**Round vacuum suction cup, 60 mm, for robot grippers**

**Who and why**
- Users are packing and sheet-handling lines whose robots lift smooth panels, some straight from an oven.
- An automation-parts brand sells the cup as a spare. It is made under contract.
- Users replace worn cups themselves, without special tools, and keep the metal fitting.

**Duty**
- Rated holding force: 166 N at 0.7 bar below room pressure. Pumps may reach 0.95 bar.
- Slow, level lift on smooth, airtight work: 8.5 kg with a margin of 1.5.
- Upright dry face: 4.2 kg, centre of mass 10 mm from the face.
- Seals on flat work and on curves down to 350 mm radius.
- Metal never touches the work.
- Air to pump out per pick, fitting in place: 5 cm³ at most.
- Work at -20 to +160 °C.

**Size and mass**
- Working face 60 mm across.
- Height under the holder: 25 mm at most.
- Mass without fitting: 25 g at most.

**Must fit: the existing hollow fitting**
- M10 x 1.5 thread into the holder, which has a flat face 20 mm across.
- Below that face: plain shank 10 mm across, 4.5 mm long; body 13 mm across, 10.5 mm long; flange 30 mm across, 1.4 mm thick; boss 24 mm across, 1 mm tall.
- Air way 6 mm across.

**Volume, cost and maker**
- 20,000 a year.
- Factory price €4 or less, with tooling spread over three years.
- The maker is a rubber moulder. Its moulds open in one straight pull, without slides or collapsing cores. Any undercut must be small and local.
- One operator tends several presses, so there is little time for handwork.
- Moulding tolerances to ISO 3302-1, class M2.

# The design

**What the cup has to carry**

- Level lift: 8.5 kg × 9.81 = 83 N. With the margin of 1.5 the cup must hold 125 N.
- Rated hold: 166 N / 0.07 N/mm² = 2,371 mm², a circle of 55 mm. The lip may slide in by only 2.5 mm all round.
- Full vacuum: 166 × 0.95 / 0.7 = 225 N, which the seat on the fitting must bear.
- Upright face: 41 N across the cup. Its lever to the middle of the flange is 10 + 5.8 mm, so it tilts the cup with about 650 N·mm.
- Curved work: across 60 mm, a 350 mm radius falls away by 30² / 700 = 1.3 mm.

**Design decisions**

1. **A thick block with a thin skirt.** A bellows would follow uneven work, but the fitting takes 17.4 mm of the 25 mm height, and the folds would let an upright panel swing. A hollow bell also loses. The outline encloses 27 cm³; a 3 mm wall takes about 11 and the fitting about 3, which leaves some 13 cm³ to pump out against the 5 allowed. So the dome is solid around the fitting, and only the lip is thin.

2. **Silicone, 50 Shore A.** Nitrile is cheaper but doesn't last at 160 °C. Fluororubber takes the heat, but at about 1.85 g/cm³ the same 19.8 cm³ would weigh 37 g. Silicone at 1.15 g/cm³ gives about 23 g, for a nominal 22 g, and stays soft in the cold.

3. **One piece, with no bonded plate.** A rigid plate in the dome would stop the lip's root from drawing in. In steel, 36 mm across and 2 mm thick, with a 13 mm hole for the fitting, it would add about 12 g and break the mass limit. It would also have to be primed and loaded by hand, for which the maker has little time. The fitting's own flange and boss do part of that job.

4. **A lip that tapers to its edge.** The rubber is 2.2 mm thick at the crease where flare meets skirt, 49.5 mm across, and ends in a blunt edge 0.8 mm high. The edge follows the work and the root carries the load. Bending about a root 22.5 mm from the axis, the edge needs about 10° for the 1.3 mm of the tightest curve. The skirt slopes at 20°, and a 10 mm flare leads its load into the dome. A flat land 0.5 mm wide seals on the work.

5. **A shallow dish of 5°.** At 20 mm from the axis the dish is 0.83 mm deep, while the tightest domed work stands 0.71 mm above the edge there, so the lip touches first. A deeper dish would take rubber from the lip and add air. With the fitting in place the room under its face is 3.9 cm³: 1.5 in the dish, 2.3 in the throat and between the lugs, and 0.1 in the channels. The gaps beside the boss add 0.1 and the fitting's air way 0.5.

6. **Eight channels between eight pads.** Under vacuum the dish flattens onto the work and would shut off its own outer area. Eight radial channels, 2 mm wide at the floor and 0.8 mm deep, keep it open. They end 24 mm from the axis, under the flare. Carried on to 28 mm, they would leave only about 0.5 mm of skirt.

7. **The flange sits in a groove and hangs the load.** The groove is 30 mm across and 1.4 mm high. Its flat roof, from 7.3 to 14.5 mm radius, has 494 mm², so full vacuum presses it with 225 / 494 = 0.46 N/mm². The thinnest rubber outside the groove is 5.7 mm, between its upper corner and the flare: about 630 mm², or 0.36 N/mm². Silicone breaks at several N/mm².

8. **Eight lugs under the flange.** The roof alone can't keep the flange in when the cup is pushed onto the work or tilted by a side load. A closed ledge would hold, but it is an undercut all round, which the maker doesn't take. Eight lugs, 4.5 mm wide, reach 3 mm under the flange. Their tips stand on a 24 mm circle around the fitting's boss and spread by 30 / 24, or 25 per cent, to leave the core. The gaps between them give the rubber room to move, and a channel opens into each gap.

9. **Metal 4.1 mm above the lip.** This sets the height: 17.4 + 4.1 = 21.5 mm. With the pads flat on the work, about 2.7 mm remains. An estimated side-load tilt of 6° lowers the boss's edge by 12 × sin 6° = 1.3 mm, which leaves 1.4 mm.

10. **The neck is its own seal.** Its 9.6 mm bore stretches by 0.4 mm over the 10 mm shank, twice the moulding tolerance, so no O-ring is needed. At 160 °C the bore grows by about 9.6 × 0.0003 × 140 = 0.4 mm and the grip is gone. The 15 mm of rubber between flange and holder then grows by about 0.6 mm and seals on their faces. The 17 mm collar lies within the holder's 20 mm face.

**Moulding**

- Liquid silicone is injected into a steel mould. Compression moulding needs a cheaper tool, but has a longer cure and flash to trim by hand.
- At about 1.5 minutes a shot, 20,000 cups take 500 hours a year, so one cavity is enough.
- The cavity half forms the outside and the bore's mouth. The core half forms dish, channels, lugs, groove and socket.
- They part at the lip's outer edge, where the air escapes, so no flash crosses the sealing land. The edge leans in by 10° above that line.
- The gate is on the collar, at the thick end.
- The socket has 1° of draft. An air blast strips the lugs off the core.
- Each cup is post-cured in an oven, washed, and has its lip checked against a light.

**Fitting and changing the cup**

1. Wet the fitting and push it up into the cup. Lead-ins on socket and neck guide it.
2. Tug the skirt outward at each lug to button the flange in. A straight push alone folds the lugs over the flange, so all eight must show below it.
3. Screw the fitting to the holder, connect the hose, and try the cup on a glass plate.
4. To change a worn cup, unscrew the fitting, push it out wet, and use it again.

The cup has no bought parts and no cables. The hose belongs to the gripper.

**Check against the brief**

- Rated hold, 166 N: missed on ordinary dry work. The lip slides in and is estimated to let go at 135 to 145 N. Only a surface that the lip clings to would give the full figure. Pull-off tests on first mouldings must settle it. To reach 166 N the lip's root must be made stiffer, with thicker rubber in skirt and flare; how much has to be worked out within the 2 g of mass that are left, and the lip will follow curves less easily.
- 8.5 kg level with a margin of 1.5: to be tested. The estimate gives 135 / 83 = 1.6. A user who wants a margin of 2 must lift less, about 6.8 kg.
- Full vacuum, 225 N: to be tested at the seat, where stresses are low, but missed by the lip on ordinary dry work: scaled up, its estimate gives only 135 × 0.95 / 0.7 = 183 N. The stiffer lip must be worked out for this pull too.
- 4.2 kg upright: short of margin, and to be tested. It needs friction of 41 / 135 = 0.3; dry work should give about 0.5. That is a margin of 0.5 × 135 / 41 = 1.6 against a slipping panel, where the trade asks for 2. For 2 the cup must hold 2 × 41 / 0.5 = 164 N, and until it does, the limit upright is 3.4 kg.
- 350 mm radius: to be tested. The dish clears the crown, but a stiff batch needs a firm push before the vacuum closes the lip.
- Metal clear of the work: to be tested, with 1.4 mm estimated under side load.
- Air per pick: met, 4.5 cm³ up to the holder's face, with the fitting's air way.
- -20 to +160 °C: to be tested, above all the neck's seal when hot.
- Working face: met, 60 mm.
- Height: met, 21.5 mm.
- Mass: met, 22 g nominal and about 23 g by volume.
- Fit to the fitting and holder: met on nominal diameters and lengths. The seat's corners have a 0.5 mm radius, so the rubber must give there if the fitting's edges are sharp.
- ISO 3302-1 M2: to be tested on first mouldings.
- Changing without special tools: to be tested. Buttoning in takes a careful tug at each lug, the price of a flange that stays put.
- Maker's limits: the straight pull is met, with the lugs as the only catches on the core. That an air blast strips them off cleanly is to be tested. They are local, but the maker has yet to say whether a 3 mm reach is small enough, and whether washing and checking each cup fits the operator's time.
- Price: not costed against the €4. Rubber, press time, post-cure and checking have to be priced, with the tool spread over 60,000 cups. One material, one cavity, no slides and no insert serve it.

The model below still has the softer lip. The stiffer one holds up the cup's release, because both the rated hold and the safe lift of upright panels hang on it.

design.py (build123d, millimetres) builds the pieces and their assembly, and ends with product, the parts list, where each made piece names the folder of its shop programs. Its other words: bodies: what moves as one, the first standing still; order: each copy with the way it comes from, and how far; show: about six seconds of the product at work; stands: false if it is held, hung or bolted down; mounted: what a wall, door or bench holds; part_of: the larger machine; limbs: a latch, tab or flap that bends as part of its piece; carries: the load of its use; yearly: how many are made in a year; spec: the ratings, loads, sizes and flows of such a product; tools: tool points with their payload.

FILE: design.py
"""Round, flat vacuum suction cup, 60 mm: one moulding of translucent silicone (VMQ, 50 Shore A), sold without its M10 fitting."""

import math
from itertools import pairwise

from build123d import *


# Outside
LIP_D = 60
HEIGHT = 21.5
LIP_EDGE = 0.8  # height of the blunt edge
EDGE_LEAN = 10  # the edge leans in from the parting line
SKIRT_ANGLE = 20
FLARE_D = 49.5  # here the flare meets the skirt, in a faint crease
FLARE_R = 10
DOME_D = 39.5
DOME_H = 18
SHOULDER_R = 6
COLLAR_D = 17
EDGE_R = 0.3  # on the collar's foot, rim and mouth

# Suction room: 3.9 cm3 under the fitting's face. The dish is shallow, which keeps the lip thick: 2.2 at the crease
LAND = 0.5  # flat sealing land under the lip
DISH_ANGLE = 5  # just deep enough for the tightest curved work
FACE_Z = 4.1  # the fitting's face: over 1 clear of the work when vacuum and side load tilt the cup

# Seat for the holder's hollow fitting: its plain shank in the neck, its body in the socket, its flange in the groove,
# and the low boss under its flange between the lugs' tips, where it keeps the lip's root from drawing in
SHANK_D = 10  # under the fitting's M10 x 1.5 thread (ISO 261), which stands above the collar
NECK_GRIP = 0.4  # the neck is stretched over the shank and seals on it: twice the moulding's tolerance
NECK_L = 4.5
SOCKET_D = 13  # at its top
SOCKET_DRAFT = 1
GROOVE_D = 30  # its roof rests on the flange and carries the load, close to the lip's root and wide against tilting
GROOVE_H = 1.4
LUG_REACH = 3  # a lug on each pad is buttoned under the flange by a tug on the skirt, and stays there under side load
LUG_W = 4.5  # the gaps between the lugs let the cup strip off the mould's core
LUG_LEAD_IN = 1
BOSS_H = 1
LEAD_IN = 0.6  # on socket and neck
SEAT_R = 0.5

# Air channels: the work stops on the pads between them, and through them the vacuum still reaches the lip
CHANNELS = 8
CHANNEL_W = 2  # at its floor
CHANNEL_H = 0.8
CHANNEL_DRAFT = 10
CHANNEL_R = 0.5
CHANNEL_END = 24  # from the axis: under the flare, short of the thin skirt

# Ratings
VACUUM_BAR = 0.7  # nominal, below the room's pressure
FULL_VACUUM_BAR = 0.95
HOLDING_N = 166.1
FULL_PULL_N = round(HOLDING_N * FULL_VACUUM_BAR / VACUUM_BAR)
PAYLOAD_KG = 8.5  # level, slow lift on smooth, airtight work, which asks for a margin of 1.5; it has 1.6 or more where the lip slides
UPRIGHT_N = 41  # 4.2 kg on an upright, dry face
WORK_R = 350  # the tightest curve that the lip seals on
GRAMS = 22
PASSAGE_D = 6  # the fitting's air way

LIP_R = LIP_D / 2
SKIRT_R = LIP_R - LIP_EDGE * math.tan(math.radians(EDGE_LEAN))
FLARE_FOOT = LIP_EDGE + (SKIRT_R - FLARE_D / 2) * math.tan(math.radians(SKIRT_ANGLE))
FLARE_TOP = FLARE_FOOT + math.sqrt(FLARE_R**2 - (FLARE_R - (FLARE_D - DOME_D) / 2) ** 2)
DISH_R = LIP_R - LAND
THROAT_D = GROOVE_D - 2 * LUG_REACH
DISH_H = (DISH_R - THROAT_D / 2) * math.tan(math.radians(DISH_ANGLE))
GROOVE_Z = FACE_Z + BOSS_H
SOCKET_Z = GROOVE_Z + GROOVE_H
NECK_Z = HEIGHT - NECK_L
NECK_D = SHANK_D - NECK_GRIP
SOCKET_MOUTH_D = SOCKET_D + 2 * (NECK_Z - SOCKET_Z) * math.tan(math.radians(SOCKET_DRAFT))

# The lip is one unbroken ring that bends about its round root; here 24 patches of it turn together, each about its own tangent
LIP_ROOT = 22.5  # from the axis; the thick rubber further in is only squeezed
ROOT_Z = 3  # within the flare
STRIPS = 5  # patches along each of four sides, with one more at each corner
FLAT_BEND = DISH_ANGLE  # the underside lies flat on the work, all round
CURVE_BEND = math.ceil(math.degrees(math.asin(LIP_R**2 / (2 * WORK_R) / (LIP_R - LIP_ROOT))))  # over the crest of curved work
PULL_BEND = -10  # drawn down by the load, as far as it goes before it lets go


def corners(half, *places):
    """The corners of a half section that lie at these (radius, height)."""
    return [half.vertices().sort_by_distance((r, z, 0))[0] for r, z in places]


def air_channel():
    """The room of one channel along +x; its floor follows the dish, from inside the throat to its round end."""
    start = THROAT_D / 2 - CHANNEL_W
    dish = Plane(origin=(DISH_R, 0, 0)).rotated((0, DISH_ANGLE, 0))
    with BuildPart() as channel:
        with BuildSketch(dish.offset(CHANNEL_H)):
            with Locations(((start + CHANNEL_END) / 2 - DISH_R, 0)):
                SlotOverall(CHANNEL_END - start, CHANNEL_W)
        extrude(amount=-2 * CHANNEL_H, taper=-CHANNEL_DRAFT)
        fillet(channel.faces().sort_by(Axis(dish.origin, dish.z_dir))[-1].edges(), CHANNEL_R)
    return channel.part


def make_suction_cup():
    crease, flare, shoulder = (FLARE_D / 2, FLARE_FOOT), (DOME_D / 2, FLARE_TOP), (DOME_D / 2, DOME_H)
    collar_foot, collar_rim = (COLLAR_D / 2, DOME_H), (COLLAR_D / 2, HEIGHT)
    throat, lug = (THROAT_D / 2, DISH_H), (THROAT_D / 2, GROOVE_Z)
    groove_floor, groove_roof = (GROOVE_D / 2, GROOVE_Z), (GROOVE_D / 2, SOCKET_Z)
    socket, socket_top = (SOCKET_MOUTH_D / 2, SOCKET_Z), (SOCKET_D / 2, NECK_Z)
    neck, mouth = (NECK_D / 2, NECK_Z), (NECK_D / 2, HEIGHT)
    channel = air_channel()
    with BuildPart() as cup:
        # Lip, skirt, flare, dome and collar
        with BuildSketch(Plane.XZ) as outside:
            with BuildLine():
                Polyline(flare, shoulder, collar_foot, collar_rim, (0, HEIGHT), (0, 0), (LIP_R, 0), (SKIRT_R, LIP_EDGE), crease)
                RadiusArc(crease, flare, FLARE_R)
            make_face()
            fillet(corners(outside, shoulder), SHOULDER_R)
            fillet(corners(outside, collar_foot, collar_rim), EDGE_R)
        revolve(axis=Axis.Z)

        # The air's way: dish, throat, groove, socket and neck
        with BuildSketch(Plane.XZ) as inside:
            Polygon((0, 0), (DISH_R, 0), throat, lug, groove_floor, groove_roof,
                    socket, socket_top, neck, mouth, (0, HEIGHT), align=None)
            chamfer(corners(inside, throat), LUG_LEAD_IN)
            chamfer(corners(inside, socket, neck), LEAD_IN)
            fillet(corners(inside, groove_floor, groove_roof, socket_top), SEAT_R)
        revolve(axis=Axis.Z, mode=Mode.SUBTRACT)
        fillet(cup.faces().sort_by(Axis.Z)[-1].inner_wires()[0].edges(), EDGE_R)

        # Gaps between the lugs, out to the groove's wall; a channel opens into each
        with BuildSketch() as gaps:
            Circle(GROOVE_D / 2)
            with PolarLocations(GROOVE_D / 2, CHANNELS):
                Rectangle(3 * LUG_REACH, LUG_W, mode=Mode.SUBTRACT)
            fillet([v for v in gaps.vertices() if math.hypot(v.X, v.Y) > THROAT_D / 2], SEAT_R)
        extrude(amount=GROOVE_Z + GROOVE_H / 2, mode=Mode.SUBTRACT)

        # Air channels
        with PolarLocations(0, CHANNELS, start_angle=180 / CHANNELS):
            add(channel, mode=Mode.SUBTRACT)
    return cup.part


def lip_patches():
    """The patches of the lip, in turn round the cup; a positive angle lifts the edge."""
    corner, out = LIP_ROOT * math.cos(math.radians(45)), LIP_R + 1
    lines = [corner * (2 * k / STRIPS - 1) for k in range(STRIPS + 1)]
    side = []  # toward +x: the inner and outer corner of each box, and the bearing of its piece of the edge
    for y0, y1 in pairwise(lines):
        x0 = math.sqrt(LIP_ROOT**2 - ((y0 + y1) / 2) ** 2)
        side.append(((x0, y0), (out, y1), math.degrees(math.asin(y0 / LIP_R) + math.asin(y1 / LIP_R)) / 2))
    side.append(((corner, corner), (out, out), 45))
    patches = []
    for turn in range(0, 360, 90):
        for inner, outer, bearing in side:
            low, high = Vector(*inner, -1).rotate(Axis.Z, turn), Vector(*outer, FLARE_TOP).rotate(Axis.Z, turn)
            x, y, _ = Vector(1, 0).rotate(Axis.Z, turn + bearing)
            patches.append({"name": f"lip {len(patches) + 1}", "of": "Suction cup-1",
                            "box": [list(map(min, low, high)), list(map(max, low, high))],
                            "at": [x * LIP_ROOT, y * LIP_ROOT, ROOT_Z], "axis": [y, -x, 0], "range": [PULL_BEND, CURVE_BEND]})
    return patches


def lip_at(angle):
    """The whole ring at one angle."""
    return {patch["name"]: angle for patch in lip_patches()}


if __name__ == "__main__":
    assembly = Compound(children=[
        Location((0, 0, 0)) * make_suction_cup(),  # Suction cup-1
    ])

# The cup has no drive, cable or board: vacuum from the host's generator works it, and its own rubber springs it back.
product = {
    "name": "Round vacuum suction cup, 60 mm, silicone",
    "yearly": 20000,
    "part_of": "robot's vacuum gripper",
    "pieces": {"Suction cup": {"folder": "suction_cup", "material": "silicone", "finish": "#c8c8c8 silicone"}},  # milky and translucent
    "bodies": {"cup": ["Suction cup-1"]},
    "limbs": lip_patches(),  # one ring, with no hinge or slit
    "tools": [{"on": "Suction cup-1", "at": [0, 0, 0], "payload_kg": PAYLOAD_KG}],
    "stands": False,
    "mounted": ["Suction cup-1"],  # in use it hangs by its groove on the host's fitting; loose, it stands on its lip
    "carries": [{"on": ["Suction cup-1"], "newtons": HOLDING_N}],  # the work hangs under it, by air pressure spread over the dish
    "order": [{"put": ["Suction cup-1"]}],
    "show": [
        {"move": lip_at(FLAT_BEND), "seconds": 1},  # vacuum on: the lip flattens on a plate
        {"move": lip_at(FLAT_BEND), "seconds": 0.8},  # the payload is lifted
        {"move": lip_at(PULL_BEND / 2), "seconds": 1.2},  # a hard pull draws the lip down, still sealed
        {"move": lip_at(PULL_BEND / 2), "seconds": 0.8},  # held
        {"move": lip_at(FLAT_BEND), "seconds": 1.2},  # the pull eases, and the work is set down
        {"move": lip_at(0), "seconds": 1},  # vented: it springs back
    ],
    "spec": {
        "size": [LIP_D, LIP_D, HEIGHT],
        "grams": GRAMS,
        "flows": [{"of": "air", "bar": -FULL_VACUUM_BAR, "in": [0, 0, DISH_H], "out": [0, 0, HEIGHT - 1], "bore": PASSAGE_D}],
        # The flange pulls up on the whole ring of the groove's roof, and pushes sideways on half its wall; here each at one point
        "loads": [{"on": "Suction cup-1", "newtons": FULL_PULL_N, "way": [0, 0, 1], "at": [(GROOVE_D + SOCKET_D) / 4, 0, SOCKET_Z]},
                  {"on": "Suction cup-1", "newtons": UPRIGHT_N, "way": [1, 0, 0], "at": [GROOVE_D / 2, 0, GROOVE_Z + GROOVE_H / 2]}],
    },
}
